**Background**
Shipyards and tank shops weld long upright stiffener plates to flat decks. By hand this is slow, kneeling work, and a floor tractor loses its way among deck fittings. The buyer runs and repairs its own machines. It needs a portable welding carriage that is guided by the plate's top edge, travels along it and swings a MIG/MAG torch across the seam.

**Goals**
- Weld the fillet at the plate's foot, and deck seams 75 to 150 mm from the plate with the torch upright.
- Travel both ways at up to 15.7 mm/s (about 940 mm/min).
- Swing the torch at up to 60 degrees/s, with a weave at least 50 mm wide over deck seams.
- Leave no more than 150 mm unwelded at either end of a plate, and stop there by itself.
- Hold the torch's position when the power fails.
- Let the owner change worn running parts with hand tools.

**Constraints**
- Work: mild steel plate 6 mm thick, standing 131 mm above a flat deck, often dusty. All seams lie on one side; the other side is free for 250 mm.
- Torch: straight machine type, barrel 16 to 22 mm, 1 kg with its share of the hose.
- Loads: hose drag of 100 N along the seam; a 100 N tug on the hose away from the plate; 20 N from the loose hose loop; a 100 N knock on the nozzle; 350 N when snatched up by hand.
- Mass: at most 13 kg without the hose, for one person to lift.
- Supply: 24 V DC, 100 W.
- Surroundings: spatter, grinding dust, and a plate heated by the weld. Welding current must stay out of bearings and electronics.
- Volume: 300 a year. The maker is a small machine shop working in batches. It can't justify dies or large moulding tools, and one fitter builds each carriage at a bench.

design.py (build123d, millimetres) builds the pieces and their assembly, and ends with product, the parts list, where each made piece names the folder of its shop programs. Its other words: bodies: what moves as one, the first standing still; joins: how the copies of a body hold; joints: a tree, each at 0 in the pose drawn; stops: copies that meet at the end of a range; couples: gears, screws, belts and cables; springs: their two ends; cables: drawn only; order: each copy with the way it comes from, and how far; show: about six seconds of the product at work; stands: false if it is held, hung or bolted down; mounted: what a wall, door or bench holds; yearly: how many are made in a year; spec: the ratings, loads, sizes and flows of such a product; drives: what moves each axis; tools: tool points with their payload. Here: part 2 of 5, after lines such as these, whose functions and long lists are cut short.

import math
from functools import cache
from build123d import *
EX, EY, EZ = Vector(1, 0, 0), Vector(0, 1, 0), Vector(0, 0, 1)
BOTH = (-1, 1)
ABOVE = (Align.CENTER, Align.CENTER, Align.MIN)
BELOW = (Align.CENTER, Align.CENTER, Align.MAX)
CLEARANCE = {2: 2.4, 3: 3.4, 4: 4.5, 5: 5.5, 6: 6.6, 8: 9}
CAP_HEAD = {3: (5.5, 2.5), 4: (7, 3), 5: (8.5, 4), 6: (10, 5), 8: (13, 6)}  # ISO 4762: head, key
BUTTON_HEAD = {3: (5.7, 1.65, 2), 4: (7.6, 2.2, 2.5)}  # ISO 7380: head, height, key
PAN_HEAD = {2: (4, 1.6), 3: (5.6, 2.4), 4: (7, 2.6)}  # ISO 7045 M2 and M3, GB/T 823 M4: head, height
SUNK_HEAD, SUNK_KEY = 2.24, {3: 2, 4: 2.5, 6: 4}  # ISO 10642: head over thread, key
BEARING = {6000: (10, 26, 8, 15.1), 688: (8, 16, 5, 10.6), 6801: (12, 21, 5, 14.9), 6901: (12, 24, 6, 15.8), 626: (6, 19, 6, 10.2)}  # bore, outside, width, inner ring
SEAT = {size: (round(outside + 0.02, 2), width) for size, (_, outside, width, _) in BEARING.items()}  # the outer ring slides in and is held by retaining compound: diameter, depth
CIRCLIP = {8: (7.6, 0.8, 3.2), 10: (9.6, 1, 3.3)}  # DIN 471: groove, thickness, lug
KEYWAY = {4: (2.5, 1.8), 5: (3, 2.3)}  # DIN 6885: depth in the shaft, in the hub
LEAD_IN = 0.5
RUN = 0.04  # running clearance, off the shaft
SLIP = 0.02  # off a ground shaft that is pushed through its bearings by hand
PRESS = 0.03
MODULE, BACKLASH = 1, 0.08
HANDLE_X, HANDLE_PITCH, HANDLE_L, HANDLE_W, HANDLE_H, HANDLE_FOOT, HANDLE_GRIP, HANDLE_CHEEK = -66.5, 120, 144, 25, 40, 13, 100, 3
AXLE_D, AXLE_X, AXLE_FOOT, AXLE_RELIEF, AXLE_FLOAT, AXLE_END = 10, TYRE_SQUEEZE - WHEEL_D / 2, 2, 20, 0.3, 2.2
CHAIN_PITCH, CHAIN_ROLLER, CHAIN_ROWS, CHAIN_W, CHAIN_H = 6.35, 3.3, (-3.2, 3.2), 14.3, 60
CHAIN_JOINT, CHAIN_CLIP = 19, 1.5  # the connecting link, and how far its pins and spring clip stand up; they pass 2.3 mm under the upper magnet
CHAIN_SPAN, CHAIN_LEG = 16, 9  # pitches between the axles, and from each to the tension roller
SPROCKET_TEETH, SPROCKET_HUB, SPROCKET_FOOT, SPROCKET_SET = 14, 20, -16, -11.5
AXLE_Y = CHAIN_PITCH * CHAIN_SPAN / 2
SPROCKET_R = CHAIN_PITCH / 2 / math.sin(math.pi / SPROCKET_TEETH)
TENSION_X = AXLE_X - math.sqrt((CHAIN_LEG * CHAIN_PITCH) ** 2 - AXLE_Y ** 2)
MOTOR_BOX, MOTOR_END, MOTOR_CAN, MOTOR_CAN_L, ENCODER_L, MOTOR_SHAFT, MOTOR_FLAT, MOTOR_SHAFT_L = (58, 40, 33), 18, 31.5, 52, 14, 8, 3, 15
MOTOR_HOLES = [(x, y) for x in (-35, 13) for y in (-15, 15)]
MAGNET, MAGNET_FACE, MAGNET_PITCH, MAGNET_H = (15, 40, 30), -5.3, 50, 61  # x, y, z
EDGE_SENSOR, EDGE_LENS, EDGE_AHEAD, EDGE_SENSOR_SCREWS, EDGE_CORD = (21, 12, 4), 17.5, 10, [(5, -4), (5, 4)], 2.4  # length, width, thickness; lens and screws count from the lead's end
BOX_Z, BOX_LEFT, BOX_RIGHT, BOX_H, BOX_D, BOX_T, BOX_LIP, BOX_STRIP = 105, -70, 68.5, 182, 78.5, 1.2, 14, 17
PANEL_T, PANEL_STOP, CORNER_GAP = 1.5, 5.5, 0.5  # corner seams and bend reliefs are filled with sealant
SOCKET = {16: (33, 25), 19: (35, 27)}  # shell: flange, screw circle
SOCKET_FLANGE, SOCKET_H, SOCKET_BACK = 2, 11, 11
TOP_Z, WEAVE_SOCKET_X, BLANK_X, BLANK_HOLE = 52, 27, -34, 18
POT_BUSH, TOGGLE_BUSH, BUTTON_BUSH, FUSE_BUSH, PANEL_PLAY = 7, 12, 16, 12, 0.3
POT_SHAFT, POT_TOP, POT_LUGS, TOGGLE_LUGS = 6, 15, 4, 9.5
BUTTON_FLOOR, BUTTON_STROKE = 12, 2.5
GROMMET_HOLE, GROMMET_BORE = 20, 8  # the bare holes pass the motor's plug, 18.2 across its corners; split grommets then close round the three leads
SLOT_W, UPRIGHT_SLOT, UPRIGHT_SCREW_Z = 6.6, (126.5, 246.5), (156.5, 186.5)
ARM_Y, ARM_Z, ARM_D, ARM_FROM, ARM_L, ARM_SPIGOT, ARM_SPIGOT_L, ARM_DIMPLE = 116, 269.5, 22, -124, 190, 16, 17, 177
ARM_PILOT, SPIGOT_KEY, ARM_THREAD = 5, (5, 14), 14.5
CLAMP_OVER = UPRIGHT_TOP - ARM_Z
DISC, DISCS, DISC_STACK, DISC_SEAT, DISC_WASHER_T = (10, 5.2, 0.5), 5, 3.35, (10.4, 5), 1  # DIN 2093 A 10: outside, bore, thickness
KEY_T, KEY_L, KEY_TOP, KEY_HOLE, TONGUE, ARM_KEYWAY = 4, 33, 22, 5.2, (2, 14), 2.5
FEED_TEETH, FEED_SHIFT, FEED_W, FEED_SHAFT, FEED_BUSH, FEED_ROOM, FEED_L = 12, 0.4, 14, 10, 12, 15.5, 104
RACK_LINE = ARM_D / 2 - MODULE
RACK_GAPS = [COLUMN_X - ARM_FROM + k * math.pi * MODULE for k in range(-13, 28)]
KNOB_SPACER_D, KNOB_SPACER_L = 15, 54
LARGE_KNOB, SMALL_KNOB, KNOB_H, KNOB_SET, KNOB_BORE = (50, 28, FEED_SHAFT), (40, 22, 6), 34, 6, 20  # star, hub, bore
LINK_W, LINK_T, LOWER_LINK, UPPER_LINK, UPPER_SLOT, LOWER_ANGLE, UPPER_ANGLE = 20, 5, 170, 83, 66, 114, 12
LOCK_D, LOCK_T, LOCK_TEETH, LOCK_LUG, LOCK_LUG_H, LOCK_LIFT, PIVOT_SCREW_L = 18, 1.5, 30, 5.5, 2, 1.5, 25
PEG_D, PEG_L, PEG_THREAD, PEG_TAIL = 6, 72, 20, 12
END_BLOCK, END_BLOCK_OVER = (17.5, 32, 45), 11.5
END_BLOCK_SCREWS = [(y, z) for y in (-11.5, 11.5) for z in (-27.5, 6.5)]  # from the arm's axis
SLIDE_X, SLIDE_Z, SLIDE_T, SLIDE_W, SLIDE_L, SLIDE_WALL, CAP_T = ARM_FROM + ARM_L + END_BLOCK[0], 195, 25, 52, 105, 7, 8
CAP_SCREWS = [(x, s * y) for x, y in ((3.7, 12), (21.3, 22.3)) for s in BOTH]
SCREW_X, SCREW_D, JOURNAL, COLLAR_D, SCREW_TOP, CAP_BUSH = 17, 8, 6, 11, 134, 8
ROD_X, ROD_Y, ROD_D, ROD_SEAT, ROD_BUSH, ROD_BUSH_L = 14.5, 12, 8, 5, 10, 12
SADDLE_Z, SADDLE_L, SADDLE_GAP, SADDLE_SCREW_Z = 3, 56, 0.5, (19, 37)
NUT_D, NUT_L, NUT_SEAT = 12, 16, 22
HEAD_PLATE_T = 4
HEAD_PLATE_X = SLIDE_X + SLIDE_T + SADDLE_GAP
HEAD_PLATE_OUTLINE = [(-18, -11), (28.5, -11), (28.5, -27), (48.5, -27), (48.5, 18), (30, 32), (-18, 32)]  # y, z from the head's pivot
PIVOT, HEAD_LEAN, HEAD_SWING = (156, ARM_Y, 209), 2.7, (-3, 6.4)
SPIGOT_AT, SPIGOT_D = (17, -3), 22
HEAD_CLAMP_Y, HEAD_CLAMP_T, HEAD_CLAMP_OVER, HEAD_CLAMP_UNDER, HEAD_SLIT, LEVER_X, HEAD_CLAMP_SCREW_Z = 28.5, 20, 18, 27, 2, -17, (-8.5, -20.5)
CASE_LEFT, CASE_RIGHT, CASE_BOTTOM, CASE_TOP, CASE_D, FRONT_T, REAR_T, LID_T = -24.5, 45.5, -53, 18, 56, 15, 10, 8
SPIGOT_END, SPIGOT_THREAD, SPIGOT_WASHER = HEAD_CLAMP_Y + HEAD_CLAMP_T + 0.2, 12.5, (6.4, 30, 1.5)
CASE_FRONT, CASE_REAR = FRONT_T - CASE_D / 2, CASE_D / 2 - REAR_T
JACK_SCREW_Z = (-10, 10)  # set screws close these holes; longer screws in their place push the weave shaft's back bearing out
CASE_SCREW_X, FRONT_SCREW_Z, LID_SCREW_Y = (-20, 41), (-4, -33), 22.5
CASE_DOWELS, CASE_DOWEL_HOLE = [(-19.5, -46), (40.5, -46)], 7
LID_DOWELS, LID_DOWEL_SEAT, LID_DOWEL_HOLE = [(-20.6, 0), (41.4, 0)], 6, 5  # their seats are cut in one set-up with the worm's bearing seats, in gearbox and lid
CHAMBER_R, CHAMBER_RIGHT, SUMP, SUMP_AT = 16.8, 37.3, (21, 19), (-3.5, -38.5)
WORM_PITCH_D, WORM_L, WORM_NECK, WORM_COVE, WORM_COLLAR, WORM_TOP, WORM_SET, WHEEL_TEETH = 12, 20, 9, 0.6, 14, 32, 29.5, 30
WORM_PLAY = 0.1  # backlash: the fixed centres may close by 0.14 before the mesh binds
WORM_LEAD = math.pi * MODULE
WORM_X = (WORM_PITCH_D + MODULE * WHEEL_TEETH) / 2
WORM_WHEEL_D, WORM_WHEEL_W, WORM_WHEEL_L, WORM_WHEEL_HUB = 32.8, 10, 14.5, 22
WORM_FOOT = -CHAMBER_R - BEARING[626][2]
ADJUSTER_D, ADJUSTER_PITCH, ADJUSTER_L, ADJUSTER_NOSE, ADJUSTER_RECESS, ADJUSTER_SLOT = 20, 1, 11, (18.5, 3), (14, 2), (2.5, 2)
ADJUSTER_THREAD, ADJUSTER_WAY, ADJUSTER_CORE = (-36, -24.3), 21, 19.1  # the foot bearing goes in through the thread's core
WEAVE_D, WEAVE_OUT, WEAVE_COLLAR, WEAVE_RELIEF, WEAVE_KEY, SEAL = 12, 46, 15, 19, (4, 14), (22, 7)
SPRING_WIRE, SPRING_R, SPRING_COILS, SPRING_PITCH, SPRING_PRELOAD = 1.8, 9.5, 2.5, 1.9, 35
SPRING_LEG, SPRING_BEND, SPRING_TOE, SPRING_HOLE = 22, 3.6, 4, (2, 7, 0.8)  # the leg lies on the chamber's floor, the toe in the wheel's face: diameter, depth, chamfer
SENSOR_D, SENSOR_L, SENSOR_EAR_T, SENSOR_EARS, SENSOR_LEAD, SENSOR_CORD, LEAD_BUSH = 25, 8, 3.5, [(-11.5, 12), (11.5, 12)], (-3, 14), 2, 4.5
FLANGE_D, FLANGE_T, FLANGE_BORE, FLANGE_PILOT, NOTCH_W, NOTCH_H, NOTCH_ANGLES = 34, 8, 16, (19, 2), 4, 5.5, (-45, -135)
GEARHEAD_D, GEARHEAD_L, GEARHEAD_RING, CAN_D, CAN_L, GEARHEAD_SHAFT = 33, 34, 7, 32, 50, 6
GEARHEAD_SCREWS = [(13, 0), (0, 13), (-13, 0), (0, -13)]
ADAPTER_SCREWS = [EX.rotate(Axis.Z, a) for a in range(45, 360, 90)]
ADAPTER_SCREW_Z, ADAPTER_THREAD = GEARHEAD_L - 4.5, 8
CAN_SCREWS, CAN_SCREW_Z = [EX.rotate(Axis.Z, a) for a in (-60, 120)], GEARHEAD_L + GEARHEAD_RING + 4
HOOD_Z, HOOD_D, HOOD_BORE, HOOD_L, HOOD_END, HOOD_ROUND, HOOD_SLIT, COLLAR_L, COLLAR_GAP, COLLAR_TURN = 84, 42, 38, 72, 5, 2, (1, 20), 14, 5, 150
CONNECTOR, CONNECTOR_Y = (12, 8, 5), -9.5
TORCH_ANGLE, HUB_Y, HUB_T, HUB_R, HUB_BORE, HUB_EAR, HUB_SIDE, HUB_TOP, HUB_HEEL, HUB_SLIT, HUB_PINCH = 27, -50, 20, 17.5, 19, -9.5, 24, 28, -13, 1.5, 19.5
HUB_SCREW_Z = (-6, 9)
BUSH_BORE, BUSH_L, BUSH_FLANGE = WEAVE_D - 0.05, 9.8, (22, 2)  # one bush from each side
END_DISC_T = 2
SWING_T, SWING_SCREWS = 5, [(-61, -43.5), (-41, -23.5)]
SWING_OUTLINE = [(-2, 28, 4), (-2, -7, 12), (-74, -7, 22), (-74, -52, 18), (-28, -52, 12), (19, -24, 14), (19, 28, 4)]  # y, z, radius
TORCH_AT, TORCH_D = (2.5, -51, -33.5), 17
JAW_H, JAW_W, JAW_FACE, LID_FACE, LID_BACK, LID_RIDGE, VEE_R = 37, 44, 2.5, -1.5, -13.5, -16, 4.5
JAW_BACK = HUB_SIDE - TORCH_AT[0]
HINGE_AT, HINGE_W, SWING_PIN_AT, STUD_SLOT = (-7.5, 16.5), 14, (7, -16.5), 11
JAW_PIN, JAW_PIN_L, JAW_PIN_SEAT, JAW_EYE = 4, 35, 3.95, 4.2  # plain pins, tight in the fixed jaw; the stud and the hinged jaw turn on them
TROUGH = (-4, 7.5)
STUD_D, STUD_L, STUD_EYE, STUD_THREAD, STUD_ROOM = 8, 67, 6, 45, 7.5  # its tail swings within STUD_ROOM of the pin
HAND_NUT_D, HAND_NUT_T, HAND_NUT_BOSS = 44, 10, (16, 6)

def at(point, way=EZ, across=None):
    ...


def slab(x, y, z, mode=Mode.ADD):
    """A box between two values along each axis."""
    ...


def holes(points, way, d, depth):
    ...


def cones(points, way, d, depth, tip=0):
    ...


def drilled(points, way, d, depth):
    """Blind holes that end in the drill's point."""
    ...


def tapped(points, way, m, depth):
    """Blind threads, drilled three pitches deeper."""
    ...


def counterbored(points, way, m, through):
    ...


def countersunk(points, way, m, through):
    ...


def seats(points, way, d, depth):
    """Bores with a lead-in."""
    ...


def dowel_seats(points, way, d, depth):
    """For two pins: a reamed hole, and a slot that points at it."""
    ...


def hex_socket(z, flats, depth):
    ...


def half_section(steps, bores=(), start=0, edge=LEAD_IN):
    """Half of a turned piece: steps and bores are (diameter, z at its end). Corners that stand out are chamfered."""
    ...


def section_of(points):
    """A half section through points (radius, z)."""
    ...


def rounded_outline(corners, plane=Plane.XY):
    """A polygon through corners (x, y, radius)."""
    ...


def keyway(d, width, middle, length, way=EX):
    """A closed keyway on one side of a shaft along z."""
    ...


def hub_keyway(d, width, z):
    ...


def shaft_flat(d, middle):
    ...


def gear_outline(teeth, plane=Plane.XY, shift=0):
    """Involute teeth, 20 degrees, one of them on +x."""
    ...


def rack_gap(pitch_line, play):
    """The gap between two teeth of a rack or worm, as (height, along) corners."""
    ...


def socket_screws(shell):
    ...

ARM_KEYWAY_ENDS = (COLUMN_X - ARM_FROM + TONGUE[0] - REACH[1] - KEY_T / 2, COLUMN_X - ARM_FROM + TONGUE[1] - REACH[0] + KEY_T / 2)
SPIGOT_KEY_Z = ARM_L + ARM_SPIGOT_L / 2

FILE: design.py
def make_cross_arm():
    end, tight, loose = ARM_L + ARM_SPIGOT_L, (ARM_SPIGOT + PRESS) / 2, (ARM_SPIGOT - RUN) / 2
    with BuildPart() as arm:
        revolve(half_section([(ARM_D - RUN, ARM_L), (2 * tight, end)]), Axis.Z)
        revolve(section_of([(tight, end - ARM_PILOT - 1), (tight, end), (loose, end), (loose, end - ARM_PILOT)]), Axis.Z, mode=Mode.SUBTRACT)
        with BuildSketch(Plane((ARM_D / 2, 0, sum(ARM_KEYWAY_ENDS) / 2), x_dir=EZ, z_dir=EX)):
            SlotOverall(ARM_KEYWAY_ENDS[1] - ARM_KEYWAY_ENDS[0], KEY_T + RUN)
        extrude(amount=-ARM_KEYWAY, mode=Mode.SUBTRACT)
        with BuildSketch(Plane.YZ):  # the rack
            with Locations(*[(0, z) for z in RACK_GAPS]):
                Polygon(*[(-h, z) for h, z in rack_gap(RACK_LINE, BACKLASH)], align=None)
        extrude(amount=ARM_D, both=True, mode=Mode.SUBTRACT)
        drilled([(ARM_D / 2, 0, ARM_DIMPLE)], EX, 3, 3)
        keyway(ARM_SPIGOT, SPIGOT_KEY[0], SPIGOT_KEY_Z, SPIGOT_KEY[1], -EY)
        tapped([(0, 0, end)], EZ, 6, ARM_THREAD)
    return arm.part


FEED_KNOB_Z = CLAMP_OVER + KNOB_SPACER_L + 0.1


def make_feed_pinion():
    tip = MODULE * (FEED_TEETH + 2 + 2 * FEED_SHIFT)
    with BuildPart() as pinion:
        revolve(half_section([(tip, FEED_W / 2), (FEED_SHAFT - RUN, FEED_L - FEED_W / 2)], start=-FEED_W / 2, edge=0.3), Axis.Z)
        extrude(gear_outline(FEED_TEETH, Plane.XY.offset(-FEED_W), FEED_SHIFT), 2 * FEED_L, mode=Mode.INTERSECT)
        shaft_flat(FEED_SHAFT, FEED_KNOB_Z + KNOB_SET)
    return pinion.part


def make_knob_spacer():
    with BuildPart() as spacer:
        revolve(half_section([(KNOB_SPACER_D, KNOB_SPACER_L)], [(FEED_SHAFT + 0.2, KNOB_SPACER_L)]), Axis.Z)
    return spacer.part


def link(length, slot):
    with BuildSketch() as outline:
        SlotCenterPoint((length / 2, 0), (0, 0), LINK_W)
        SlotCenterPoint((slot / 2, 0), (0, 0), SLOT_W, mode=Mode.SUBTRACT)
    extrude(outline.sketch, LINK_T)


def make_lower_link():
    with BuildPart() as bar:
        link(LOWER_LINK, LOWER_LINK)
    return bar.part


def make_upper_link():
    with BuildPart() as bar:
        link(UPPER_LINK, UPPER_SLOT)
        holes([(UPPER_LINK, 0, LINK_T)], EZ, CLEARANCE[PEG_D], LINK_T)
    return bar.part


def make_cable_peg():
    with BuildPart() as peg:
        revolve(half_section([(PEG_D, PEG_L)], edge=0.8), Axis.Z)
    return peg.part


# ---- Fine slide

def make_end_block():
    t, w, h = END_BLOCK
    with BuildPart() as block:
        slab((0, t), (-w / 2, w / 2), (END_BLOCK_OVER - h, END_BLOCK_OVER))
        seats([(0, 0, 0)], -EX, ARM_SPIGOT, t)
        tapped([(t, y, z) for y, z in END_BLOCK_SCREWS], EX, 4, 10.5)
        slab((0, t), (0, ARM_SPIGOT / 2 + KEYWAY[SPIGOT_KEY[0]][1]), (-SPIGOT_KEY[0] / 2, SPIGOT_KEY[0] / 2), Mode.SUBTRACT)
    return block.part


def make_slide_housing():
    with BuildPart() as housing:
        slab((0, SLIDE_T), (-SLIDE_W / 2, SLIDE_W / 2), (0, SLIDE_L))
        slab((SLIDE_WALL, SLIDE_T), (SLIDE_WALL - SLIDE_W / 2, SLIDE_W / 2 - SLIDE_WALL), (0, SLIDE_L), Mode.SUBTRACT)
        for z, way in ((0, -EZ), (SLIDE_L, EZ)):
            tapped([(x, y, z) for x, y in CAP_SCREWS], way, 3, 8.5)
        countersunk([(SLIDE_WALL, y, z + ARM_Z - SLIDE_Z) for y, z in END_BLOCK_SCREWS], EX, 4, SLIDE_WALL)
        countersunk([(SLIDE_WALL, 0, ARM_Z - SLIDE_Z)], EX, 6, SLIDE_WALL)
    return housing.part


def make_slide_cap():
    with BuildPart() as cap:
        slab((0, SLIDE_T), (-SLIDE_W / 2, SLIDE_W / 2), (0, CAP_T))
        counterbored([(x, y, CAP_T) for x, y in CAP_SCREWS], EZ, 3, CAP_T)
        seats([(ROD_X, s * ROD_Y, 0) for s in BOTH], -EZ, ROD_D, ROD_SEAT)
        seats([(SCREW_X, 0, 0)], -EZ, CAP_BUSH, CAP_T)
    return cap.part


def make_slide_rod():
    with BuildPart() as rod:
        revolve(half_section([(ROD_D, SLIDE_L + 2 * ROD_SEAT - 0.2)]), Axis.Z)
    return rod.part


SLIDE_KNOB_Z = SLIDE_L + CAP_T + 2.5
SCREW_THREAD = (7, SLIDE_L - 1.1)


def make_slide_screw():
    steps = [(JOURNAL - RUN, 1), (COLLAR_D, 4), (6.2, SCREW_THREAD[0]), (SCREW_D, SCREW_THREAD[1]), (JOURNAL - RUN, SCREW_TOP)]
    with BuildPart() as screw:
        revolve(half_section(steps, start=-6, edge=0.4), Axis.Z)
        shaft_flat(JOURNAL, SLIDE_KNOB_Z + KNOB_SET)
    return screw.part


def make_slide_nut():
    with BuildPart() as nut:
        revolve(half_section([(NUT_D + PRESS, NUT_L)], [(SCREW_D, NUT_L)], edge=0.3), Axis.Z)
    return nut.part


def make_saddle():
    half, face = SLIDE_W / 2 - SLIDE_WALL - SADDLE_GAP, SLIDE_T + SADDLE_GAP
    with BuildPart() as saddle:
        slab((SLIDE_WALL + SADDLE_GAP, face), (-half, half), (0, SADDLE_L))
        holes([(SCREW_X, 0, 0)], -EZ, CLEARANCE[8], SADDLE_L)
        seats([(ROD_X, s * ROD_Y, 0) for s in BOTH], -EZ, ROD_BUSH, SADDLE_L)
        cones([(ROD_X, s * ROD_Y, SADDLE_L) for s in BOTH], EZ, ROD_BUSH + 2 * LEAD_IN, LEAD_IN, ROD_BUSH)
        seats([(SCREW_X, 0, 0)], -EZ, NUT_D, NUT_SEAT)
        holes([(face, s * ROD_Y, z) for s in BOTH for z in SADDLE_SCREW_Z], EX, 4, face - ROD_X)
    return saddle.part


HEAD_PLATE_SCREWS = [(s * ROD_Y, SLIDE_Z + SADDLE_Z + z - PIVOT[2]) for s in BOTH for z in SADDLE_SCREW_Z]
HEAD_CLAMP_SCREWS = [(HEAD_CLAMP_Y + HEAD_CLAMP_T / 2, z) for z in HEAD_CLAMP_SCREW_Z]


def make_head_plate():
    with BuildPart() as plate:
        extrude(rounded_outline([(y, z, 3) for y, z in HEAD_PLATE_OUTLINE]), HEAD_PLATE_T, dir=EZ)
        countersunk([(y, z, HEAD_PLATE_T) for y, z in HEAD_PLATE_SCREWS], EZ, 4, HEAD_PLATE_T)
        holes([(y, z, HEAD_PLATE_T) for y, z in HEAD_CLAMP_SCREWS], EZ, CLEARANCE[5], HEAD_PLATE_T)
    return plate.part


def make_head_clamp():
    """The lower jaw is screwed to the head plate; the lever draws the upper one down on the spigot."""
    foot, nose = HEAD_PLATE_X + HEAD_PLATE_T - PIVOT[0], LEVER_X - 9
    corners = [(foot, -HEAD_CLAMP_UNDER, 0), (HEAD_CLAMP_OVER, -HEAD_CLAMP_UNDER, 22), (HEAD_CLAMP_OVER, HEAD_CLAMP_OVER, 17), (nose, HEAD_CLAMP_OVER, 2), (nose, -HEAD_SLIT / 2, 0), (foot, -HEAD_SLIT / 2, 0)]
    with BuildPart() as clamp:
        extrude(rounded_outline(corners), HEAD_CLAMP_T, dir=EZ)
        seats([(0, 0, HEAD_CLAMP_T)], EZ, SPIGOT_D, HEAD_CLAMP_T)
        slab((nose, 0), (-HEAD_SLIT / 2, HEAD_SLIT / 2), (0, HEAD_CLAMP_T), Mode.SUBTRACT)
        holes([(LEVER_X, HEAD_CLAMP_OVER, HEAD_CLAMP_T / 2)], EY, CLEARANCE[6], HEAD_CLAMP_OVER)
        holes([(LEVER_X, 0, HEAD_CLAMP_T / 2)], EY, 6, HEAD_CLAMP_UNDER)
        tapped([(foot, z, HEAD_CLAMP_T / 2) for z in HEAD_CLAMP_SCREW_Z], -EX, 5, 13.5)
    return clamp.part


# ---- Oscillator

FRONT_SCREWS = [(x, z) for x in CASE_SCREW_X for z in FRONT_SCREW_Z]

def make_gearbox():
    seat, width = SEAT[6901]
    front = Plane.XZ.offset(-CASE_FRONT)
    chamber = [(-CHAMBER_R, CASE_TOP + 1, 0), (-CHAMBER_R, -CHAMBER_R, CHAMBER_R), (CHAMBER_RIGHT, -CHAMBER_R, 6), (CHAMBER_RIGHT, CASE_TOP + 1, 0)]
    with BuildPart() as case:
        slab((CASE_LEFT, CASE_RIGHT), (CASE_FRONT, CASE_D / 2), (CASE_BOTTOM, CASE_TOP))
        extrude(rounded_outline(chamber, front), CASE_REAR - CASE_FRONT, dir=EY, mode=Mode.SUBTRACT)
        with BuildSketch(front):
            with Locations(SUMP_AT):
                RectangleRounded(*SUMP, 6)
        extrude(amount=CASE_FRONT - CASE_REAR, mode=Mode.SUBTRACT)
        with Locations(at((SPIGOT_AT[0], CASE_D / 2, SPIGOT_AT[1]), EY)):
            Cylinder((SPIGOT_D - RUN) / 2, SPIGOT_END - CASE_D / 2, align=ABOVE)
        chamfer(case.edges().group_by(Axis.Y)[-1], LEAD_IN)
        tapped([(SPIGOT_AT[0], SPIGOT_END, SPIGOT_AT[1])], EY, 6, SPIGOT_THREAD)
        seats([(0, CASE_REAR, 0)], -EY, seat, width)
        holes([(0, CASE_REAR, 0)], -EY, WEAVE_RELIEF, width + 1)
        holes([(0, CASE_D / 2, z) for z in JACK_SCREW_Z], EY, 3, REAR_T)
        for d, top in ((SEAT[626][0], -CHAMBER_R), (ADJUSTER_D, ADJUSTER_THREAD[1]), (ADJUSTER_WAY, ADJUSTER_THREAD[0])):
            holes([(WORM_X, 0, top)], EZ, d, top - CASE_BOTTOM)
        cones([(WORM_X, 0, CASE_BOTTOM)], -EZ, ADJUSTER_WAY + 2 * LEAD_IN, LEAD_IN, ADJUSTER_WAY)
        drilled([(x, y, CASE_TOP) for x, y in LID_DOWELS], EZ, 3, LID_DOWEL_SEAT + 0.5)
        tapped([(x, CASE_FRONT, z) for x, z in FRONT_SCREWS], -EY, 4, 11)
        drilled([(x, CASE_FRONT, z) for x, z in CASE_DOWELS], -EY, 4, 8)
        tapped([(x, LID_SCREW_Y, CASE_TOP) for x in CASE_SCREW_X], EZ, 4, 10)
        tapped([(x, CASE_REAR, z) for x, z in SENSOR_EARS], -EY, 4, 5.6)
    return case.part


def make_front_cover():
    outside = -CASE_D / 2
    with BuildPart() as cover:
        slab((CASE_LEFT, CASE_RIGHT), (outside, CASE_FRONT), (CASE_BOTTOM, CASE_TOP))
        seats([(0, CASE_FRONT, 0)], EY, *SEAT[6901])
        seats([(0, outside, 0)], -EY, SEAL[0], SEAL[1] + 0.3)
        holes([(0, outside, 0)], -EY, WEAVE_RELIEF, FRONT_T)
        counterbored([(x, outside, z) for x, z in FRONT_SCREWS], -EY, 4, FRONT_T)
        dowel_seats([(x, CASE_FRONT, z) for x, z in CASE_DOWELS], EY, 4, CASE_DOWEL_HOLE)
        tapped([(x, -LID_SCREW_Y, CASE_TOP) for x in CASE_SCREW_X], EZ, 4, 10)
        extrude(rounded_outline([(WORM_X - 5, CASE_TOP + 1, 0), (WORM_X - 5, CASE_TOP - 5, 2.5), (WORM_X + 5, CASE_TOP - 5, 2.5), (WORM_X + 5, CASE_TOP + 1, 0)], Plane.XZ.offset(-CASE_FRONT)),
                4, dir=-EY, mode=Mode.SUBTRACT)  # room for a motor screw's head
    return cover.part


def make_gearbox_lid():
    with BuildPart() as lid:
        slab((CASE_LEFT, CASE_RIGHT), (-CASE_D / 2, CASE_D / 2), (0, LID_T))
        counterbored([(x, s * LID_SCREW_Y, LID_T) for x in CASE_SCREW_X for s in BOTH], EZ, 4, LID_T)
        seats([(WORM_X, 0, 0)], -EZ, *SEAT[6801])
        seats([(WORM_X, 0, LID_T)], EZ, FLANGE_PILOT[0], LID_T)
        dowel_seats([(x, y, 0) for x, y in LID_DOWELS], -EZ, 3, LID_DOWEL_HOLE)
        holes([(WORM_X + x, y, 0) for x, y in GEARHEAD_SCREWS], -EZ, 3.2, LID_T)
        holes([(*SENSOR_LEAD, 0)], -EZ, LEAD_BUSH, LID_T)
    return lid.part


def make_motor_flange():
    with BuildPart() as flange:
        revolve(half_section([(FLANGE_PILOT[0] - RUN, 0), (FLANGE_D, FLANGE_T)], [(FLANGE_BORE, FLANGE_T)], -FLANGE_PILOT[1], 0.3), Axis.Z)
        holes([(x, y, FLANGE_T) for x, y in GEARHEAD_SCREWS], EZ, CLEARANCE[3], FLANGE_T)
        with Locations(*[at((0, 0, NOTCH_H), EZ, EX.rotate(Axis.Z, a)) for a in NOTCH_ANGLES]):  # a key reaches the worm's set screw through these
            Box(FLANGE_D, NOTCH_W, FLANGE_T, align=(Align.MIN, Align.CENTER, Align.MAX), mode=Mode.SUBTRACT)
    return flange.part


WORM_PHASE = -WORM_LEAD * (180 - NOTCH_ANGLES[0]) / 360


def make_worm():
    """Its thread is induction hardened and polished, its journals are ground."""
    steps = [(BEARING[626][0] - SLIP, -CHAMBER_R), (WORM_NECK, -WORM_L / 2), (WORM_PITCH_D + 2 * MODULE, WORM_L / 2), (WORM_NECK, CASE_TOP - 3), (WORM_COLLAR, CASE_TOP), (BEARING[6801][0] - SLIP, WORM_TOP)]
    with BuildPart() as turn:  # one turn of the groove
        with BuildLine() as path:
            Helix(WORM_LEAD, WORM_LEAD, WORM_PITCH_D / 2)
        sweep(section_of(rack_gap(WORM_PITCH_D / 2, WORM_PLAY)), path.line, is_frenet=True)
    with BuildPart() as worm:
        revolve(half_section(steps, start=WORM_FOOT - 0.5, edge=0.3), Axis.Z)
        fillet(worm.edges().filter_by(GeomType.CIRCLE).filter_by_position(Axis.Z, CASE_TOP - 3, CASE_TOP - 3).sort_by(SortBy.RADIUS)[0], WORM_COVE)
        for k in range(-3, 5):
            with Locations((0, 0, WORM_PHASE + k * WORM_LEAD)):
                add(turn.part, mode=Mode.SUBTRACT)
        drilled([(0, 0, WORM_TOP)], EZ, GEARHEAD_SHAFT, 13)
        holes([(BEARING[6801][0] / 2, 0, WORM_SET)], EX, 3, BEARING[6801][0] / 2)
    return worm.part


def make_bearing_plug():
    """It bears on the outer ring of the worm's foot bearing; z = 0 is that face."""
    with BuildPart() as plug:
        revolve(half_section([(ADJUSTER_D, -ADJUSTER_NOSE[1]), (ADJUSTER_NOSE[0], 0)], start=-ADJUSTER_L, edge=0.6), Axis.Z)
        holes([(0, 0, 0)], EZ, *ADJUSTER_RECESS)
        slab((-ADJUSTER_D, ADJUSTER_D), (-ADJUSTER_SLOT[0] / 2, ADJUSTER_SLOT[0] / 2), (-ADJUSTER_L, ADJUSTER_SLOT[1] - ADJUSTER_L), Mode.SUBTRACT)
    return plug.part


WEAVE_KEY_Y = (WORM_WHEEL_L - WORM_WHEEL_W) / 2


def make_weave_shaft():
    steps = [(WEAVE_D, CASE_FRONT), (WEAVE_COLLAR, -WORM_WHEEL_W / 2), (WEAVE_D, CASE_REAR + BEARING[6901][2])]
    with BuildPart() as shaft:
        revolve(half_section(steps, start=-WEAVE_OUT), Axis.Z)
        keyway(WEAVE_D, WEAVE_KEY[0], WEAVE_KEY_Y, WEAVE_KEY[1])
    return shaft.part


SPRING_Y = CASE_FRONT + SPRING_WIRE / 2 + 0.2
SPRING_TURN = math.degrees(math.asin((CHAMBER_R - SPRING_WIRE / 2) / math.hypot(SPRING_R, SPRING_LEG)) + math.atan2(SPRING_LEG, SPRING_R))
SPRING_TOE_AT = Vector(SPRING_R, SPRING_BEND).rotate(Axis.Z, 360 * SPRING_COILS)
SPRING_TOP = SPRING_COILS * SPRING_PITCH + SPRING_BEND + SPRING_TOE


def make_weave_spring():
    """As fitted, wound right-handed about z from +x."""
    rise, way = EZ * SPRING_COILS * SPRING_PITCH, EY.rotate(Axis.Z, 360 * SPRING_COILS)
    knee = SPRING_TOE_AT + rise + EZ * SPRING_BEND
    with BuildPart() as spring:
        with BuildLine() as path:
            Line((SPRING_R, -SPRING_LEG), (SPRING_R, 0))
            coil = Helix(SPRING_PITCH, rise.Z, SPRING_R)
            TangentArc(coil @ 1, knee, tangent=way)
            Line(knee, knee + EZ * SPRING_TOE)
        with BuildSketch(Plane((SPRING_R, -SPRING_LEG, 0), z_dir=EY)):
            Circle(SPRING_WIRE / 2)
        sweep(path=path.line)
    return spring.part


def make_motor_cover():
    with BuildPart() as cover:
        Cylinder(HOOD_D / 2, HOOD_L, align=ABOVE)
        fillet(cover.edges().sort_by(Axis.Z)[-1], HOOD_ROUND)
        chamfer(cover.edges().sort_by(Axis.Z)[0], LEAD_IN)
        seats([(0, 0, 0)], -EZ, HOOD_BORE, HOOD_L - HOOD_END)
        for z, way in ((HOOD_L, EZ), (HOOD_L - HOOD_END, -EZ)):
            seats([(0, 0, z)], way, 16.5, HOOD_END)
        holes([p + EZ * HOOD_L for p in socket_screws(16)], EZ, 3, HOOD_END)
        Box(HOOD_D, *HOOD_SLIT, align=ABOVE, mode=Mode.SUBTRACT)
    return cover.part


def make_cover_collar():
    """Fills the gap under the hose clip; the sensor's lead climbs through its opening."""
    with BuildPart() as collar:
        revolve(half_section([(HOOD_BORE + 2 * PRESS, COLLAR_L)], [(CAN_D - 2 * PRESS, COLLAR_L)]), Axis.Z)
        slab((0, HOOD_BORE), (-COLLAR_GAP / 2, COLLAR_GAP / 2), (0, COLLAR_L), Mode.SUBTRACT)
    return collar.part


# ---- Torch holder

def make_insulating_bush():
    with BuildPart() as bush:
        revolve(half_section([(HUB_BORE - RUN, -BUSH_FLANGE[1]), (BUSH_FLANGE[0], 0)], [(BUSH_BORE, 0)], -BUSH_L, 0.3), Axis.Z)
        slab((0, HUB_BORE), (-HUB_SLIT / 2, HUB_SLIT / 2), (-HUB_T, HUB_T), Mode.SUBTRACT)
    return bush.part


def make_shaft_end_disc():
    """Keeps the torch's hose off the shaft's bare end."""
    with BuildPart() as disc:
        revolve(half_section([(WEAVE_D - 0.5, END_DISC_T)], edge=0), Axis.Z)
    return disc.part


def make_split_hub():
    with BuildPart() as hub:
        with BuildSketch() as outline:
            Circle(HUB_R)
            Polygon((0, -HUB_R), (HUB_SIDE - 8, -HUB_R), (HUB_SIDE, HUB_HEEL), (HUB_SIDE, HUB_TOP), (HUB_EAR, HUB_TOP), (HUB_EAR, 0), align=None)
            fillet(outline.vertices().sort_by_distance((HUB_EAR, HUB_R, 0))[0], 4.5)
        extrude(amount=HUB_T)
        recess, deep = BUSH_FLANGE[0] + 0.2, BUSH_FLANGE[1]
        revolve(half_section([(recess, deep), (HUB_BORE, HUB_T - deep), (recess, HUB_T)], edge=0), Axis.Z, mode=Mode.SUBTRACT)
        chamfer([e for e in hub.edges().filter_by(GeomType.CIRCLE) if abs(e.radius - HUB_BORE / 2) < 0.01], LEAD_IN)
        slab((-HUB_SLIT / 2, HUB_SLIT / 2), (0, HUB_TOP), (0, HUB_T), Mode.SUBTRACT)
        pinch = Vector(-HUB_R, HUB_PINCH, HUB_T / 2)
        holes([pinch], -EX, 14, HUB_R + HUB_EAR)
        holes([pinch], -EX, CLEARANCE[8], HUB_R)
        holes([pinch + EX * HUB_R], -EX, 8, HUB_SIDE)
        tapped([(HUB_SIDE, z, HUB_T / 2) for z in HUB_SCREW_Z], EX, 5, 8.5)
    return hub.part


def make_swing_plate():
    with BuildPart() as plate:
        extrude(rounded_outline(SWING_OUTLINE), SWING_T, dir=EZ)
        holes([(y, z, SWING_T) for y, z in SWING_SCREWS + [(HUB_T / 2, z) for z in HUB_SCREW_Z]], EZ, CLEARANCE[5], SWING_T)
    return plate.part


def make_fixed_jaw():
    """A 90 degree vee for torches of 16 to 22 mm."""
    apex, half, lug = TORCH_D / 2 * math.sqrt(2), JAW_W / 2, JAW_W / 2 - HINGE_AT[1]
    corners = [(JAW_BACK, -half, 0), (JAW_BACK, half, 0), (HINGE_AT[0] - lug, half, lug - 0.5), (HINGE_AT[0] - lug, half - 2 * lug, lug - 0.5), (apex - half + 2 * lug, half - 2 * lug, VEE_R),
               (apex, 0, VEE_R), (JAW_FACE, JAW_FACE - apex, 0), (JAW_FACE, -half, 0)]
    slot = [(0, -STUD_SLOT / 2, 0), (SWING_PIN_AT[0] + STUD_ROOM, -STUD_SLOT / 2, 2.5), (SWING_PIN_AT[0] + STUD_ROOM, STUD_SLOT / 2, 2.5), (0, STUD_SLOT / 2, 0)]
    with BuildPart() as jaw:
        extrude(rounded_outline(corners), JAW_H / 2, both=True)
        for s in BOTH:
            slab((-JAW_W, JAW_FACE), (0, JAW_W), (s * HINGE_W / 2, s * JAW_H), Mode.SUBTRACT)
        extrude(rounded_outline(slot, Plane.XZ.offset(half)), half + SWING_PIN_AT[1] + STUD_ROOM, dir=EY, mode=Mode.SUBTRACT)
        holes([(*HINGE_AT, JAW_H / 2), (*SWING_PIN_AT, JAW_H / 2)], EZ, JAW_PIN_SEAT, JAW_H)
        tapped([(JAW_BACK, y - TORCH_AT[1], z - TORCH_AT[2]) for y, z in SWING_SCREWS], EX, 5, 12)
    return jaw.part


def make_hinged_jaw():
    """A flat trough with a ridge behind it presses the torch into the vee; it stands 22 degrees open on a 22 mm torch. The stud swings into its open slot."""
    floor, half, knuckle = -TORCH_D / 2, JAW_W / 2, (LID_FACE - LID_BACK) / 2
    rise, (low, high) = LID_FACE - floor, TROUGH
    corners = [(LID_BACK, -half, 0), (LID_FACE, -half, 0), (LID_FACE, low - rise, 0), (floor, low, VEE_R), (floor, high, VEE_R), (LID_FACE, high + rise, 0),
               (LID_FACE, HINGE_AT[1] + knuckle, knuckle - 0.5), (LID_BACK, HINGE_AT[1] + knuckle, knuckle - 0.5),
               (LID_BACK, high + 4, VEE_R), (LID_RIDGE, high - 1, VEE_R), (LID_RIDGE, low + 1, VEE_R), (LID_BACK, low - 4, VEE_R)]
    with BuildPart() as jaw:
        extrude(rounded_outline(corners), JAW_H / 2, both=True)
        slab((LID_RIDGE, 0), (HINGE_AT[1] - knuckle - 0.5, JAW_W), (-HINGE_W / 2 - 0.1, HINGE_W / 2 + 0.1), Mode.SUBTRACT)
        slab((LID_BACK, 0), (-JAW_W, STUD_SLOT - 0.5 - half), (-CLEARANCE[8] / 2, CLEARANCE[8] / 2), Mode.SUBTRACT)
        holes([(*HINGE_AT, JAW_H / 2)], EZ, JAW_EYE, JAW_H)
    return jaw.part


def make_swing_stud():
    with BuildPart() as stud:
        revolve(half_section([(STUD_D, STUD_L - STUD_EYE)], start=-STUD_EYE, edge=0.9), Axis.Z)
        holes([(STUD_D / 2, 0, 0)], EX, JAW_EYE, STUD_D)
    return stud.part


def make_hand_nut():
    top = HAND_NUT_BOSS[1] + HAND_NUT_T
    with BuildPart() as nut:
        revolve(half_section([HAND_NUT_BOSS, (HAND_NUT_D, top)], [(STUD_D, top)], edge=0.8), Axis.Z)
    return nut.part


# ---- Standard parts

def shank(m, length):
    revolve(section_of([(0, 0), (m / 2, 0), (m / 2, 0.12 * m - length), (0.38 * m, -length), (0, -length)]), Axis.Z)


@cache
def make_cap_screw(m, length):
    head, key = CAP_HEAD[m]
    with BuildPart() as screw:
        revolve(section_of([(0, 0), (head / 2, 0), (head / 2, 0.9 * m), (head / 2 - 0.1 * m, m), (0, m)]), Axis.Z)
        shank(m, length)
        hex_socket(m, key, 0.55 * m)
    return screw.part


@cache
def make_button_screw(m, length):
    head, height, key = BUTTON_HEAD[m]
    with BuildPart() as screw:
        with BuildSketch(Plane.XZ):
            with BuildLine():
                Polyline((0.7 * key, height), (0, height), (0, 0), (head / 2, 0), (head / 2, 0.15 * height))
                RadiusArc((0.7 * key, height), (head / 2, 0.15 * height), head * 0.6)
            make_face()
        revolve(axis=Axis.Z)
        shank(m, length)
        hex_socket(height, key, 0.7 * height)
    return screw.part


@cache
def make_pan_screw(m, length):
    head, height = PAN_HEAD[m]
    with BuildPart() as screw:
        with BuildSketch(Plane.XZ):
            with BuildLine():
                Polyline((0.3 * head, height), (0, height), (0, 0), (head / 2, 0), (head / 2, 0.42 * height))
                RadiusArc((0.3 * head, height), (head / 2, 0.42 * height), 0.45 * head)
            make_face()
        revolve(axis=Axis.Z)
        shank(m, length)
        for plane in (Plane.XZ, Plane.YZ):
            with BuildSketch(plane):
                Polygon((-0.28 * head, height), (-0.1 * head, 0.3 * height), (0.1 * head, 0.3 * height), (0.28 * head, height), align=None)
            extrude(amount=0.12 * m, both=True, mode=Mode.SUBTRACT)
    return screw.part


@cache
def make_sunk_screw(m, length):
    head = SUNK_HEAD * m
    with BuildPart() as screw:
        Cone(m / 2, head / 2, (head - m) / 2, align=BELOW)
        shank(m, length)
        hex_socket(0, SUNK_KEY[m], 0.44 * m)
    return screw.part


@cache
def make_set_screw(m, length):
    with BuildPart() as screw:
        shank(m, length)
        hex_socket(0, m / 2, 0.4 * length)
    return screw.part


@cache
def make_wing_screw(length):
    with BuildPart() as screw:
        Cone(5.5, 4.2, 8, align=ABOVE)
        fillet(screw.edges().sort_by(Axis.Z)[-1], 1.5)
        for s in BOTH:
            extrude(rounded_outline([(s * 3, 1, 0), (s * 11, 3.5, 3), (s * 14.5, 13, 3), (s * 7, 14, 2.5), (s * 3, 6.5, 0)], Plane.XZ), 1.3, both=True)
        shank(6, length)
    return screw.part


@cache
def make_nut(bore, flats, height):
    with BuildPart() as nut:
        with BuildSketch():
            RegularPolygon(flats / 2, 6, major_radius=False)
            Circle(bore / 2, mode=Mode.SUBTRACT)
        extrude(amount=height)
    return nut.part


@cache
def make_ring(bore, outside, length, edge=0):
    """A washer, sleeve, bush or pin."""
    with BuildPart() as ring:
        revolve(half_section([(outside, length)], [(bore, length)], edge=edge), Axis.Z)
    return ring.part


def make_inner_ring(size):
    bore, _, width, ring = BEARING[size]
    return make_ring(bore, ring, width, 0.3)


def make_outer_ring(size):
    _, outside, width, ring = BEARING[size]
    return make_ring(ring + 0.6, outside, width, 0.3)


@cache
def make_circlip(d):
    groove, t, lug = CIRCLIP[d]
    with BuildPart() as clip:
        with BuildSketch():
            with Locations((0, 0.3)):
                Circle(groove / 2 + 1.4)
            Rectangle(7.6, groove / 2 + lug, align=(Align.CENTER, Align.MAX))
            Circle(groove / 2 + lug, mode=Mode.INTERSECT)
            Circle(groove / 2, mode=Mode.SUBTRACT)
            Rectangle(2, d, align=(Align.CENTER, Align.MAX), mode=Mode.SUBTRACT)
            with Locations(*[(s * 2.4, -groove / 2 - 1.2) for s in BOTH]):
                Circle(0.6, mode=Mode.SUBTRACT)
        extrude(amount=t)
    return clip.part


@cache
def make_key(width, length):
    with BuildPart() as key:
        with BuildSketch():
            SlotOverall(length, width)
        extrude(amount=width)
    return key.part


@cache
def make_disc_springs():
    """Stacked in turn, as fitted: the first stands on its rim, the last meets the screw's head with its bore."""
    (outside, bore, t), step = DISC, DISC_STACK / DISCS
    with BuildPart() as stack:
        for k in range(DISCS):
            rim, eye = [k * step + rise for rise in (0, step - t)[::(-1) ** k]]
            revolve(section_of([(outside / 2, rim), (outside / 2, rim + t), (outside / 2 - 0.2, rim + t), (bore / 2 + 0.2, eye + t), (bore / 2, eye + t),
                                (bore / 2, eye), (bore / 2 + 0.2, eye), (outside / 2 - 0.2, rim)]), Axis.Z)
    return stack.part


@cache
def make_toothed_washer():
    """Radial teeth of 90 degrees; the middle of their height is z = LOCK_T, and the lug points along +x."""
    slope, bore = math.degrees(math.asin(math.tan(math.pi / 2 / LOCK_TEETH))), 6.4
    with BuildPart() as groove:
        with BuildSketch(Plane.YZ.offset(bore / 4)):
            Polygon((0, 0), (2, 2), (-2, 2), align=None)
        extrude(amount=LOCK_D / 2)
    with BuildPart() as washer:
        Cylinder(LOCK_D / 2, LOCK_T + 1, align=ABOVE)
        with BuildSketch():
            SlotCenterPoint((LOCK_LUG / 2, 0), (0, 0), SLOT_W - 0.1)
            with Locations((2, 0)):
                Rectangle(LOCK_D, LOCK_D, align=(Align.MAX, Align.CENTER), mode=Mode.SUBTRACT)
        extrude(amount=-LOCK_LUG_H)
        Cylinder(bore / 2, LOCK_D, mode=Mode.SUBTRACT)
        with Locations(*[Pos(0, 0, LOCK_T) * Rot(0, 0, 360 * k / LOCK_TEETH) * Rot(0, slope, 0) for k in range(LOCK_TEETH)]):
            add(groove.part, mode=Mode.SUBTRACT)
    return washer.part


@cache
def make_turned(steps, bores, start, edge=0):
    """A small bought part that is round: a clinch nut, a flanged bush, a grommet, a plug."""
    with BuildPart() as part:
        revolve(half_section(steps, bores, start, edge), Axis.Z)
    return part.part


# ---- Bought units

def make_travel_motor():
    length, width, height = MOTOR_BOX
    back = MOTOR_END - length
    with BuildPart() as motor:
        slab((back, MOTOR_END), (-width / 2, width / 2), (-height, 0))
        fillet(motor.edges().filter_by(Axis.Z), 3)
        with Locations(at((back, 0, -height / 2), -EX)):
            Cylinder(MOTOR_CAN / 2, MOTOR_CAN_L, align=ABOVE)
            Cylinder(MOTOR_CAN / 2 - 1, MOTOR_CAN_L + ENCODER_L, align=ABOVE)
        Cylinder(6.5, 1, align=ABOVE)
        holes([(0, 0, 1)], EZ, MOTOR_SHAFT + 0.1, height - 2)
        holes([(x, y, 0) for x, y in MOTOR_HOLES], EZ, 4, 6)
    return motor.part


def make_travel_motor_shaft():
    with BuildPart() as shaft:
        revolve(half_section([(MOTOR_SHAFT, MOTOR_SHAFT_L)], start=4 - MOTOR_BOX[2], edge=0.4), Axis.Z)
        slab((MOTOR_FLAT, MOTOR_SHAFT), (-MOTOR_SHAFT, MOTOR_SHAFT), (2, MOTOR_SHAFT_L), Mode.SUBTRACT)
    return shaft.part


@cache
def make_sprocket():
    seat, half = CHAIN_ROLLER / 2 + 0.06, 1.4
    with BuildPart() as sprocket:
        with BuildSketch(*[Plane.XY.offset(row - half) for row in CHAIN_ROWS]):
            Circle(SPROCKET_R + 1.4)
            with PolarLocations(SPROCKET_R, SPROCKET_TEETH):
                Circle(seat, mode=Mode.SUBTRACT)
                Polygon((-0.7, -1.55), (2, -2.75), (2, 2.75), (-0.7, 1.55), align=None, mode=Mode.SUBTRACT)
        extrude(amount=2 * half)
        revolve(half_section([(SPROCKET_HUB, CHAIN_ROWS[1] + half)], start=SPROCKET_FOOT, edge=0), Axis.Z)
        seats([(0, 0, SPROCKET_FOOT)], -EZ, AXLE_D, -2 * SPROCKET_FOOT)
        holes([(SPROCKET_HUB / 2, 0, SPROCKET_SET)], EX, 5, SPROCKET_HUB / 2)
    return sprocket.part


def make_chain():
    """x runs from axle to axle, y toward the tension roller."""
    step, wrap = 360 / SPROCKET_TEETH, SPROCKET_TEETH // 2 - 1
    axle, roller = Vector(AXLE_Y, 0), Vector(0, AXLE_X - TENSION_X)
    spokes = [Vector(0, -SPROCKET_R).rotate(Axis.Z, k * step) for k in range(wrap + 2)]
    half = [spokes[0] + EX * k * CHAIN_PITCH for k in range(CHAIN_SPAN // 2)] + [axle + spoke for spoke in spokes[:wrap]]
    half += [axle + spokes[wrap] + (roller - axle) * k / CHAIN_LEG for k in range(CHAIN_LEG + 1)] + [roller + spokes[-1]]
    pins = half + [Vector(-p.X, p.Y) for p in half[-2:0:-1]]
    links = [at((p + q) / 2, EZ, q - p) for p, q in zip(pins, pins[1:] + pins[:1])]
    with BuildPart() as chain:
        for k, plates in enumerate((((-5.6, 0.85), (-1.65, 0.85), (0.8, 0.85), (4.75, 0.85)), ((-6.4, 0.8), (-0.8, 1.6), (5.6, 0.8)))):  # inner and outer links: z, thickness
            for z, t in plates:
                with BuildSketch(Plane.XY.offset(z)):
                    with Locations(*links[k::2]):
                        SlotCenterToCenter(CHAIN_PITCH, 5.8 - 0.6 * k)
                extrude(amount=t)
        with Locations(*pins):
            Cylinder(1.15, CHAIN_W)
        with Locations(*[p + EZ * row for p in pins for row in CHAIN_ROWS]):
            Cylinder(CHAIN_ROLLER / 2, 3.1)
        with Locations(*pins[CHAIN_JOINT:CHAIN_JOINT + 2]):
            Cylinder(1.15, CHAIN_W / 2 + CHAIN_CLIP, align=ABOVE)
        with BuildSketch(Plane.XY.offset(CHAIN_W / 2)):  # the spring clip
            with Locations(links[CHAIN_JOINT]):
                SlotCenterToCenter(CHAIN_PITCH, 4.6)
                with Locations((-2, 0)):
                    Rectangle(2 * CHAIN_PITCH, 1.5, align=(Align.MIN, Align.CENTER), mode=Mode.SUBTRACT)
        extrude(amount=0.5)
    return chain.part


@cache
def make_edge_sensor():
    """It lies on z = 0 and looks along +z; its lead leaves at x = 0."""
    length, width, t = EDGE_SENSOR
    with BuildPart() as sensor:
        slab((0, length), (-width / 2, width / 2), (0, t))
        fillet(sensor.edges().filter_by(Axis.Z), 1)
        holes([(x, y, t) for x, y in EDGE_SENSOR_SCREWS], EZ, CLEARANCE[2], t)
        with BuildSketch(Plane.XY.offset(t)):  # its window
            with Locations((EDGE_LENS, 0)):
                RectangleRounded(4, 9, 1)
        extrude(amount=-0.3, mode=Mode.SUBTRACT)
    return sensor.part


@cache
def make_magnet():
    with BuildPart() as magnet:
        Box(*MAGNET)
    return magnet.part


def make_handle():
    half, grip, leg, w = HANDLE_L / 2, HANDLE_GRIP / 2, HANDLE_GRIP / 2 - 10, HANDLE_W / 2
    side = [(leg, HANDLE_H - 12, 8), (leg + 2, 0, 0), (half, 0, 0), (half - 2, HANDLE_FOOT + 3, 6), (grip + 2, HANDLE_H - 1, 6)]
    pocket = [(grip + 2, HANDLE_FOOT, 2), (half, HANDLE_FOOT, 0), (half, HANDLE_H + 3, 0), (grip - 1.5, HANDLE_H + 3, 0)]
    with BuildPart() as handle:
        extrude(rounded_outline([(-y, z, r) for y, z, r in side[::-1]] + side + [(0, HANDLE_H + 3, 300)], Plane.YZ), w, both=True)
        fillet([e for face in handle.faces().filter_by(Axis.X) for e in face.edges() if e.center().Z > 0.1], 1.2)
        for s in BOTH:
            extrude(rounded_outline([(s * y, z, r) for y, z, r in pocket[::s]], Plane.YZ), w - HANDLE_CHEEK, both=True, mode=Mode.SUBTRACT)
        counterbored([(0, s * HANDLE_PITCH / 2, HANDLE_FOOT) for s in BOTH], EZ, 6, HANDLE_FOOT)
    return handle.part


KNOB_CAP = 0.38  # of the star's diameter


def make_star_knob(star, hub, bore):
    """Five lobes under a shallow dome, with a plain brass bush and a set screw."""
    under = KNOB_H - 18
    with BuildPart() as knob:
        with BuildSketch(Plane.XY.offset(under)) as lobes:
            Circle(star / 2)
            with PolarLocations(0.66 * star, 5, start_angle=36):
                Circle(0.26 * star, mode=Mode.SUBTRACT)
            fillet(lobes.vertices(), 0.07 * star)
        extrude(amount=KNOB_H - under)
        with BuildSketch(Plane.XZ):
            with BuildLine():
                Polyline((KNOB_CAP * star / 2, KNOB_H), (0, KNOB_H), (0, 0), (star / 2 + 1, 0), (star / 2 + 1, KNOB_H - 0.1 * star))
                RadiusArc((KNOB_CAP * star / 2, KNOB_H), (star / 2 + 1, KNOB_H - 0.1 * star), 1.5 * star)
            make_face()
        revolve(axis=Axis.Z, mode=Mode.INTERSECT)
        revolve(half_section([(hub, under + 2)], edge=0.8), Axis.Z)
        holes([(0, 0, 0)], -EZ, bore, KNOB_BORE)
        holes([(0, 0, KNOB_H)], EZ, KNOB_CAP * star, 2)
        holes([(hub / 2, 0, KNOB_SET)], EX, 4, hub / 2)
    return knob.part


def make_knob_cap(star):
    return make_turned(((KNOB_CAP * star + 2 * PRESS, KNOB_H),), (), KNOB_H - 2, 0.4)


def make_clamping_lever():
    with BuildPart() as lever:
        for x, z, w, h in ((0, 13, 11, 9), (18, 18, 11, 6.5), (42, 27, 10, 5.5), (62, 33, 8.5, 5)):
            with BuildSketch(Plane((x, 0, z), x_dir=EY, z_dir=EX)):
                RectangleRounded(w, h, 2)
        loft()
        Cone(7.5, 6.5, 18, align=ABOVE)
        revolve(half_section([(9, 20)], start=17), Axis.Z)
        hex_socket(20, 4, 3)
        shank(6, 30)
    return lever.part


@cache
def make_socket_shell(shell):
    with BuildPart() as socket:
        revolve(half_section([(shell, 0), (SOCKET[shell][0], SOCKET_FLANGE), (shell - 1, SOCKET_FLANGE + 1), (shell, SOCKET_H)], [(shell - 2.6, SOCKET_H)], -SOCKET_BACK, 0.3), Axis.Z)
        countersunk([p + EZ * SOCKET_FLANGE for p in socket_screws(shell)], EZ, 3, SOCKET_FLANGE)
        with Locations((shell / 2 - 1.3, 0, 3)):
            Cylinder(1, SOCKET_H - 4, align=ABOVE)  # the key
    return socket.part

@cache
def make_socket_insert(shell, pins):
    with BuildPart() as insert:
        revolve(half_section([(shell - 2.6, 3)], start=-SOCKET_BACK, edge=0), Axis.Z)
        with PolarLocations(0.2 * shell, pins, start_angle=180 / pins):
            Cylinder(0.9, 3 * SOCKET_BACK, mode=Mode.SUBTRACT)
    return insert.part


@cache
def make_socket_pins(shell, pins):
    with BuildPart() as contacts:
        with Locations((0, 0, -SOCKET_BACK - 3)):
            with PolarLocations(0.2 * shell, pins, start_angle=180 / pins):
                Cylinder(0.9, SOCKET_BACK + SOCKET_H + 1, align=ABOVE)
    return contacts.part


PLUG_H, PLUG_L = 20, 20  # where the lead leaves its angled plug


def make_lead_plug():
    with BuildPart() as plug:
        revolve(half_section([(18.5, SOCKET_H + 2), (14, PLUG_H + 6.5)], [(16, SOCKET_H), (0, PLUG_H + 6.5)], SOCKET_FLANGE + 1), Axis.Z)
        with Locations(at((0, 0, PLUG_H), EX)):
            Cylinder(5.5, PLUG_L - 6, align=ABOVE)
            Cylinder(4.5, PLUG_L, align=ABOVE)
    return plug.part


@cache
def make_potentiometer():
    with BuildPart() as pot:
        revolve(half_section([(16.5, -PANEL_T), (POT_BUSH, 5), (POT_SHAFT, POT_TOP)], start=-PANEL_T - 8.5, edge=0.3), Axis.Z)
        slab((-7, 7), (-13, -6), (-PANEL_T - POT_LUGS, -PANEL_T - POT_LUGS + 1.5))
    return pot.part


@cache
def make_control_knob(start, top, skirt):
    bores = [(12.5, POT_TOP - 5), (POT_SHAFT - PRESS, POT_TOP), (0, top)]
    with BuildPart() as knob:
        revolve(half_section([(skirt, start + 2.5), (17, top)], bores, start, 0.8), Axis.Z)
        with Locations((0, 0, start + 4)):
            with PolarLocations(9.6, 10):
                Cylinder(1.7, top, align=ABOVE, mode=Mode.SUBTRACT)
    return knob.part


@cache
def make_toggle_switch():
    with BuildPart() as switch:
        slab((-8.75, 8.75), (-14.5, 14.5), (-PANEL_T - 20, -PANEL_T))
        revolve(half_section([(TOGGLE_BUSH, 8)], start=-PANEL_T, edge=0), Axis.Z)
        for y in (-TOGGLE_LUGS, 0, TOGGLE_LUGS):
            slab((-2.4, 2.4), (y - 0.4, y + 0.4), (-PANEL_T - 26, -PANEL_T - 20))
    return switch.part


@cache
def make_toggle_boot():
    with BuildPart() as boot:
        revolve(section_of([(0, 0), (10.5, 0), (10.5, 2), (9.5, 3), (9.5, 6.5), (7, 9.5), (4.5, 12), (0, 12)]), Axis.Z)
        with Locations(Pos(0, 0, 6) * Rot(-13, 0, 0)):
            Cylinder(4, 19, align=ABOVE)
            with Locations((0, 0, 19)):
                Sphere(4)
        holes([(0, 0, 0)], -EZ, TOGGLE_BUSH, 8)
    return boot.part


def make_button_body():
    return make_turned(((12, -14), (BUTTON_BUSH, 0), (19, 17)), ((0, BUTTON_FLOOR), (12, 17)), -22, 0.5)


def make_plunger(top):
    return make_turned(((11.8, top),), (), BUTTON_FLOOR + BUTTON_STROKE, 0.8)


def make_fuse_holder():
    return make_turned(((8, -24), (FUSE_BUSH, 0), (17, 4), (14.5, 9), (12.5, 17)), (), -30, 0.6)


def make_grommet(wall):
    return make_turned(((GROMMET_HOLE + 2, 0), (GROMMET_HOLE, wall), (GROMMET_HOLE + 4, wall + 2)), ((GROMMET_BORE, wall + 2),), -2, 0.5)


def make_lead_bush():
    return make_turned(((LEAD_BUSH + 0.5, LID_T), (7, LID_T + 1)), ((SENSOR_CORD, LID_T + 1),), 0, 0.3)


def make_blanking_plug():
    with BuildPart() as plug:
        revolve(section_of([(0, 1.6), (7, 1.4), (11, 0.6), (11, 0), (BLANK_HOLE / 2, 0), (BLANK_HOLE / 2, -BOX_T), (BLANK_HOLE / 2 + 0.4, -BOX_T), (BLANK_HOLE / 2 - 0.4, -7), (BLANK_HOLE / 2 - 1.2, -7), (BLANK_HOLE / 2 - 1, 0), (0, 0)]), Axis.Z)
        holes([(11.5, 0, 2)], EZ, 4, 2)  # a notch to prise it out by
    return plug.part


@cache
def make_screw_bush():
    with BuildPart() as bush:
        with Locations((0, 0, 1)):
            Cylinder(CAP_BUSH / 2, CAP_T, align=BELOW)
        chamfer(bush.edges().filter_by(GeomType.CIRCLE).sort_by(Axis.Z)[0], LEAD_IN, LEAD_IN * math.tan(math.radians(30)), reference=bush.faces().filter_by(GeomType.CYLINDER)[0])
        Cylinder(6, 1, align=ABOVE)
        Cylinder(JOURNAL / 2, 3 * CAP_T, mode=Mode.SUBTRACT)
        rims = bush.edges().filter_by(GeomType.CIRCLE).group_by(Axis.Z)[-1]
        chamfer(rims.sort_by(SortBy.RADIUS)[0], 0.3)
        fillet(bush.edges().filter_by(GeomType.CIRCLE).group_by(Axis.Z)[-1].sort_by(SortBy.RADIUS)[-1], 0.2)
    return bush.part


def make_shaft_seal():
    outside, width = SEAL
    with BuildPart() as seal:
        revolve(section_of([(6.6, 0), (outside / 2, 0), (outside / 2, width), (outside / 2 - 1.4, width), (outside / 2 - 1.4, 1.6), (7.8, 1.6), (7.8, 6), (6.8, 6), (WEAVE_D / 2, 4.8), (6.6, 2.5)]), Axis.Z)
    return seal.part


def throat_gap(z):
    """The section at height z of the gap on +x that a hob of the worm's shape leaves in its wheel."""
    pitch, hob = MODULE * WHEEL_TEETH / 2, WORM_PITCH_D / 2 + 1.25 * MODULE
    root = WORM_X - math.sqrt(hob ** 2 - z ** 2)

    def swept(r, roll, side):
        x = WORM_X - r * math.cos(roll)
        half = WORM_LEAD / 4 - (math.hypot(x, z) - WORM_PITCH_D / 2) * math.tan(math.radians(20))
        return roll - (r * math.sin(roll) - WORM_LEAD * math.atan2(z, x) / math.tau - side * half) / pitch

    def flank(r, side):
        angle = side * max(side * swept(r, math.acos(root / r) * k / 20, side) for k in range(-20, 21))
        return r * math.cos(angle), r * math.sin(angle)
    radii = [root + (WORM_WHEEL_D / 2 + 0.1 - root) * (k / 4) ** 1.5 for k in range(5)]
    with BuildSketch(Plane.XY.offset(z)) as gap:
        with BuildLine():
            for side in BOTH:
                Spline(*[flank(r, side) for r in radii])
            for r in (radii[0], radii[-1]):
                Line(*[flank(r, side) for side in BOTH])
        make_face()
    return gap.sketch


def make_worm_wheel():
    """Throated: its teeth wrap round the worm and bear along a line, with 250 MPa at the rated 4 N m."""
    half = WORM_WHEEL_W / 2
    with BuildPart() as gap:
        loft([throat_gap((half + 0.1) * k / 4) for k in range(-4, 5)])
    with BuildPart() as wheel:
        revolve(half_section([(WORM_WHEEL_D, half), (WORM_WHEEL_HUB, WORM_WHEEL_L - half)], [(WEAVE_D, WORM_WHEEL_L - half)], -half, 0.3), Axis.Z)
        Torus(WORM_X, WORM_PITCH_D / 2 - MODULE, mode=Mode.SUBTRACT)
        with PolarLocations(0, WHEEL_TEETH, start_angle=180 / WHEEL_TEETH):
            add(gap.part, mode=Mode.SUBTRACT)
        hub_keyway(WEAVE_D, WEAVE_KEY[0], (-half, WORM_WHEEL_L))
        d, depth, edge = SPRING_HOLE
        toe = [SPRING_TOE_AT.rotate(Axis.Z, SPRING_TURN) - EZ * half]
        drilled(toe, -EZ, d, depth)
        cones(toe, -EZ, d + 2 * edge, edge, d)
    return wheel.part


def make_angle_sensor():
    with BuildPart() as sensor:
        with BuildSketch():
            with Locations(*SENSOR_EARS):
                Circle(4.3)
            with Locations((0, 4)):
                Circle(7)
            make_hull()
        extrude(amount=SENSOR_EAR_T)
        Cylinder(SENSOR_D / 2, SENSOR_L - 0.5, align=ABOVE)
        holes([(0, 0, 0)], -EZ, 16.4, SENSOR_L)
        holes([(x, y, 0) for x, y in SENSOR_EARS], -EZ, CLEARANCE[4], SENSOR_L)
    return sensor.part


def make_weave_gearhead():
    with BuildPart() as head:
        revolve(half_section([(FLANGE_BORE, 0), (GEARHEAD_D, GEARHEAD_L)], [(GEARHEAD_SHAFT + 0.1, 12), (0, GEARHEAD_L)], -1.5, 0.3), Axis.Z)
        holes([(x, y, 0) for x, y in GEARHEAD_SCREWS], -EZ, 3, 6)
        for way in ADAPTER_SCREWS:
            holes([way * GEARHEAD_D / 2 + EZ * ADAPTER_SCREW_Z], way, 4, ADAPTER_THREAD)
    return head.part


@cache
def make_screw_head(d):
    with BuildPart() as head:
        revolve(half_section([(d, -0.2)], start=-2, edge=0.3), Axis.Z)
        hex_socket(-0.2, d / 2, 1.2)
    return head.part


CAN_Z = GEARHEAD_L + GEARHEAD_RING


def make_weave_motor():
    with BuildPart() as motor:
        revolve(half_section([(CAN_D, CAN_Z + CAN_L), (10, CAN_Z + CAN_L + 2)], start=CAN_Z), Axis.Z)
        for s in BOTH:
            slab((s * 10, s * 10.5), (-1.4, 1.4), (CAN_Z + CAN_L, CAN_Z + CAN_L + 3))
        for way in CAN_SCREWS:
            holes([way * CAN_D / 2 + EZ * CAN_SCREW_Z], way, 4, ADAPTER_THREAD)
    return motor.part


def make_motor_connector():
    with BuildPart() as connector:
        Box(*CONNECTOR, align=ABOVE)
        chamfer(connector.edges().group_by(Axis.Z)[-1], LEAD_IN)
    return connector.part
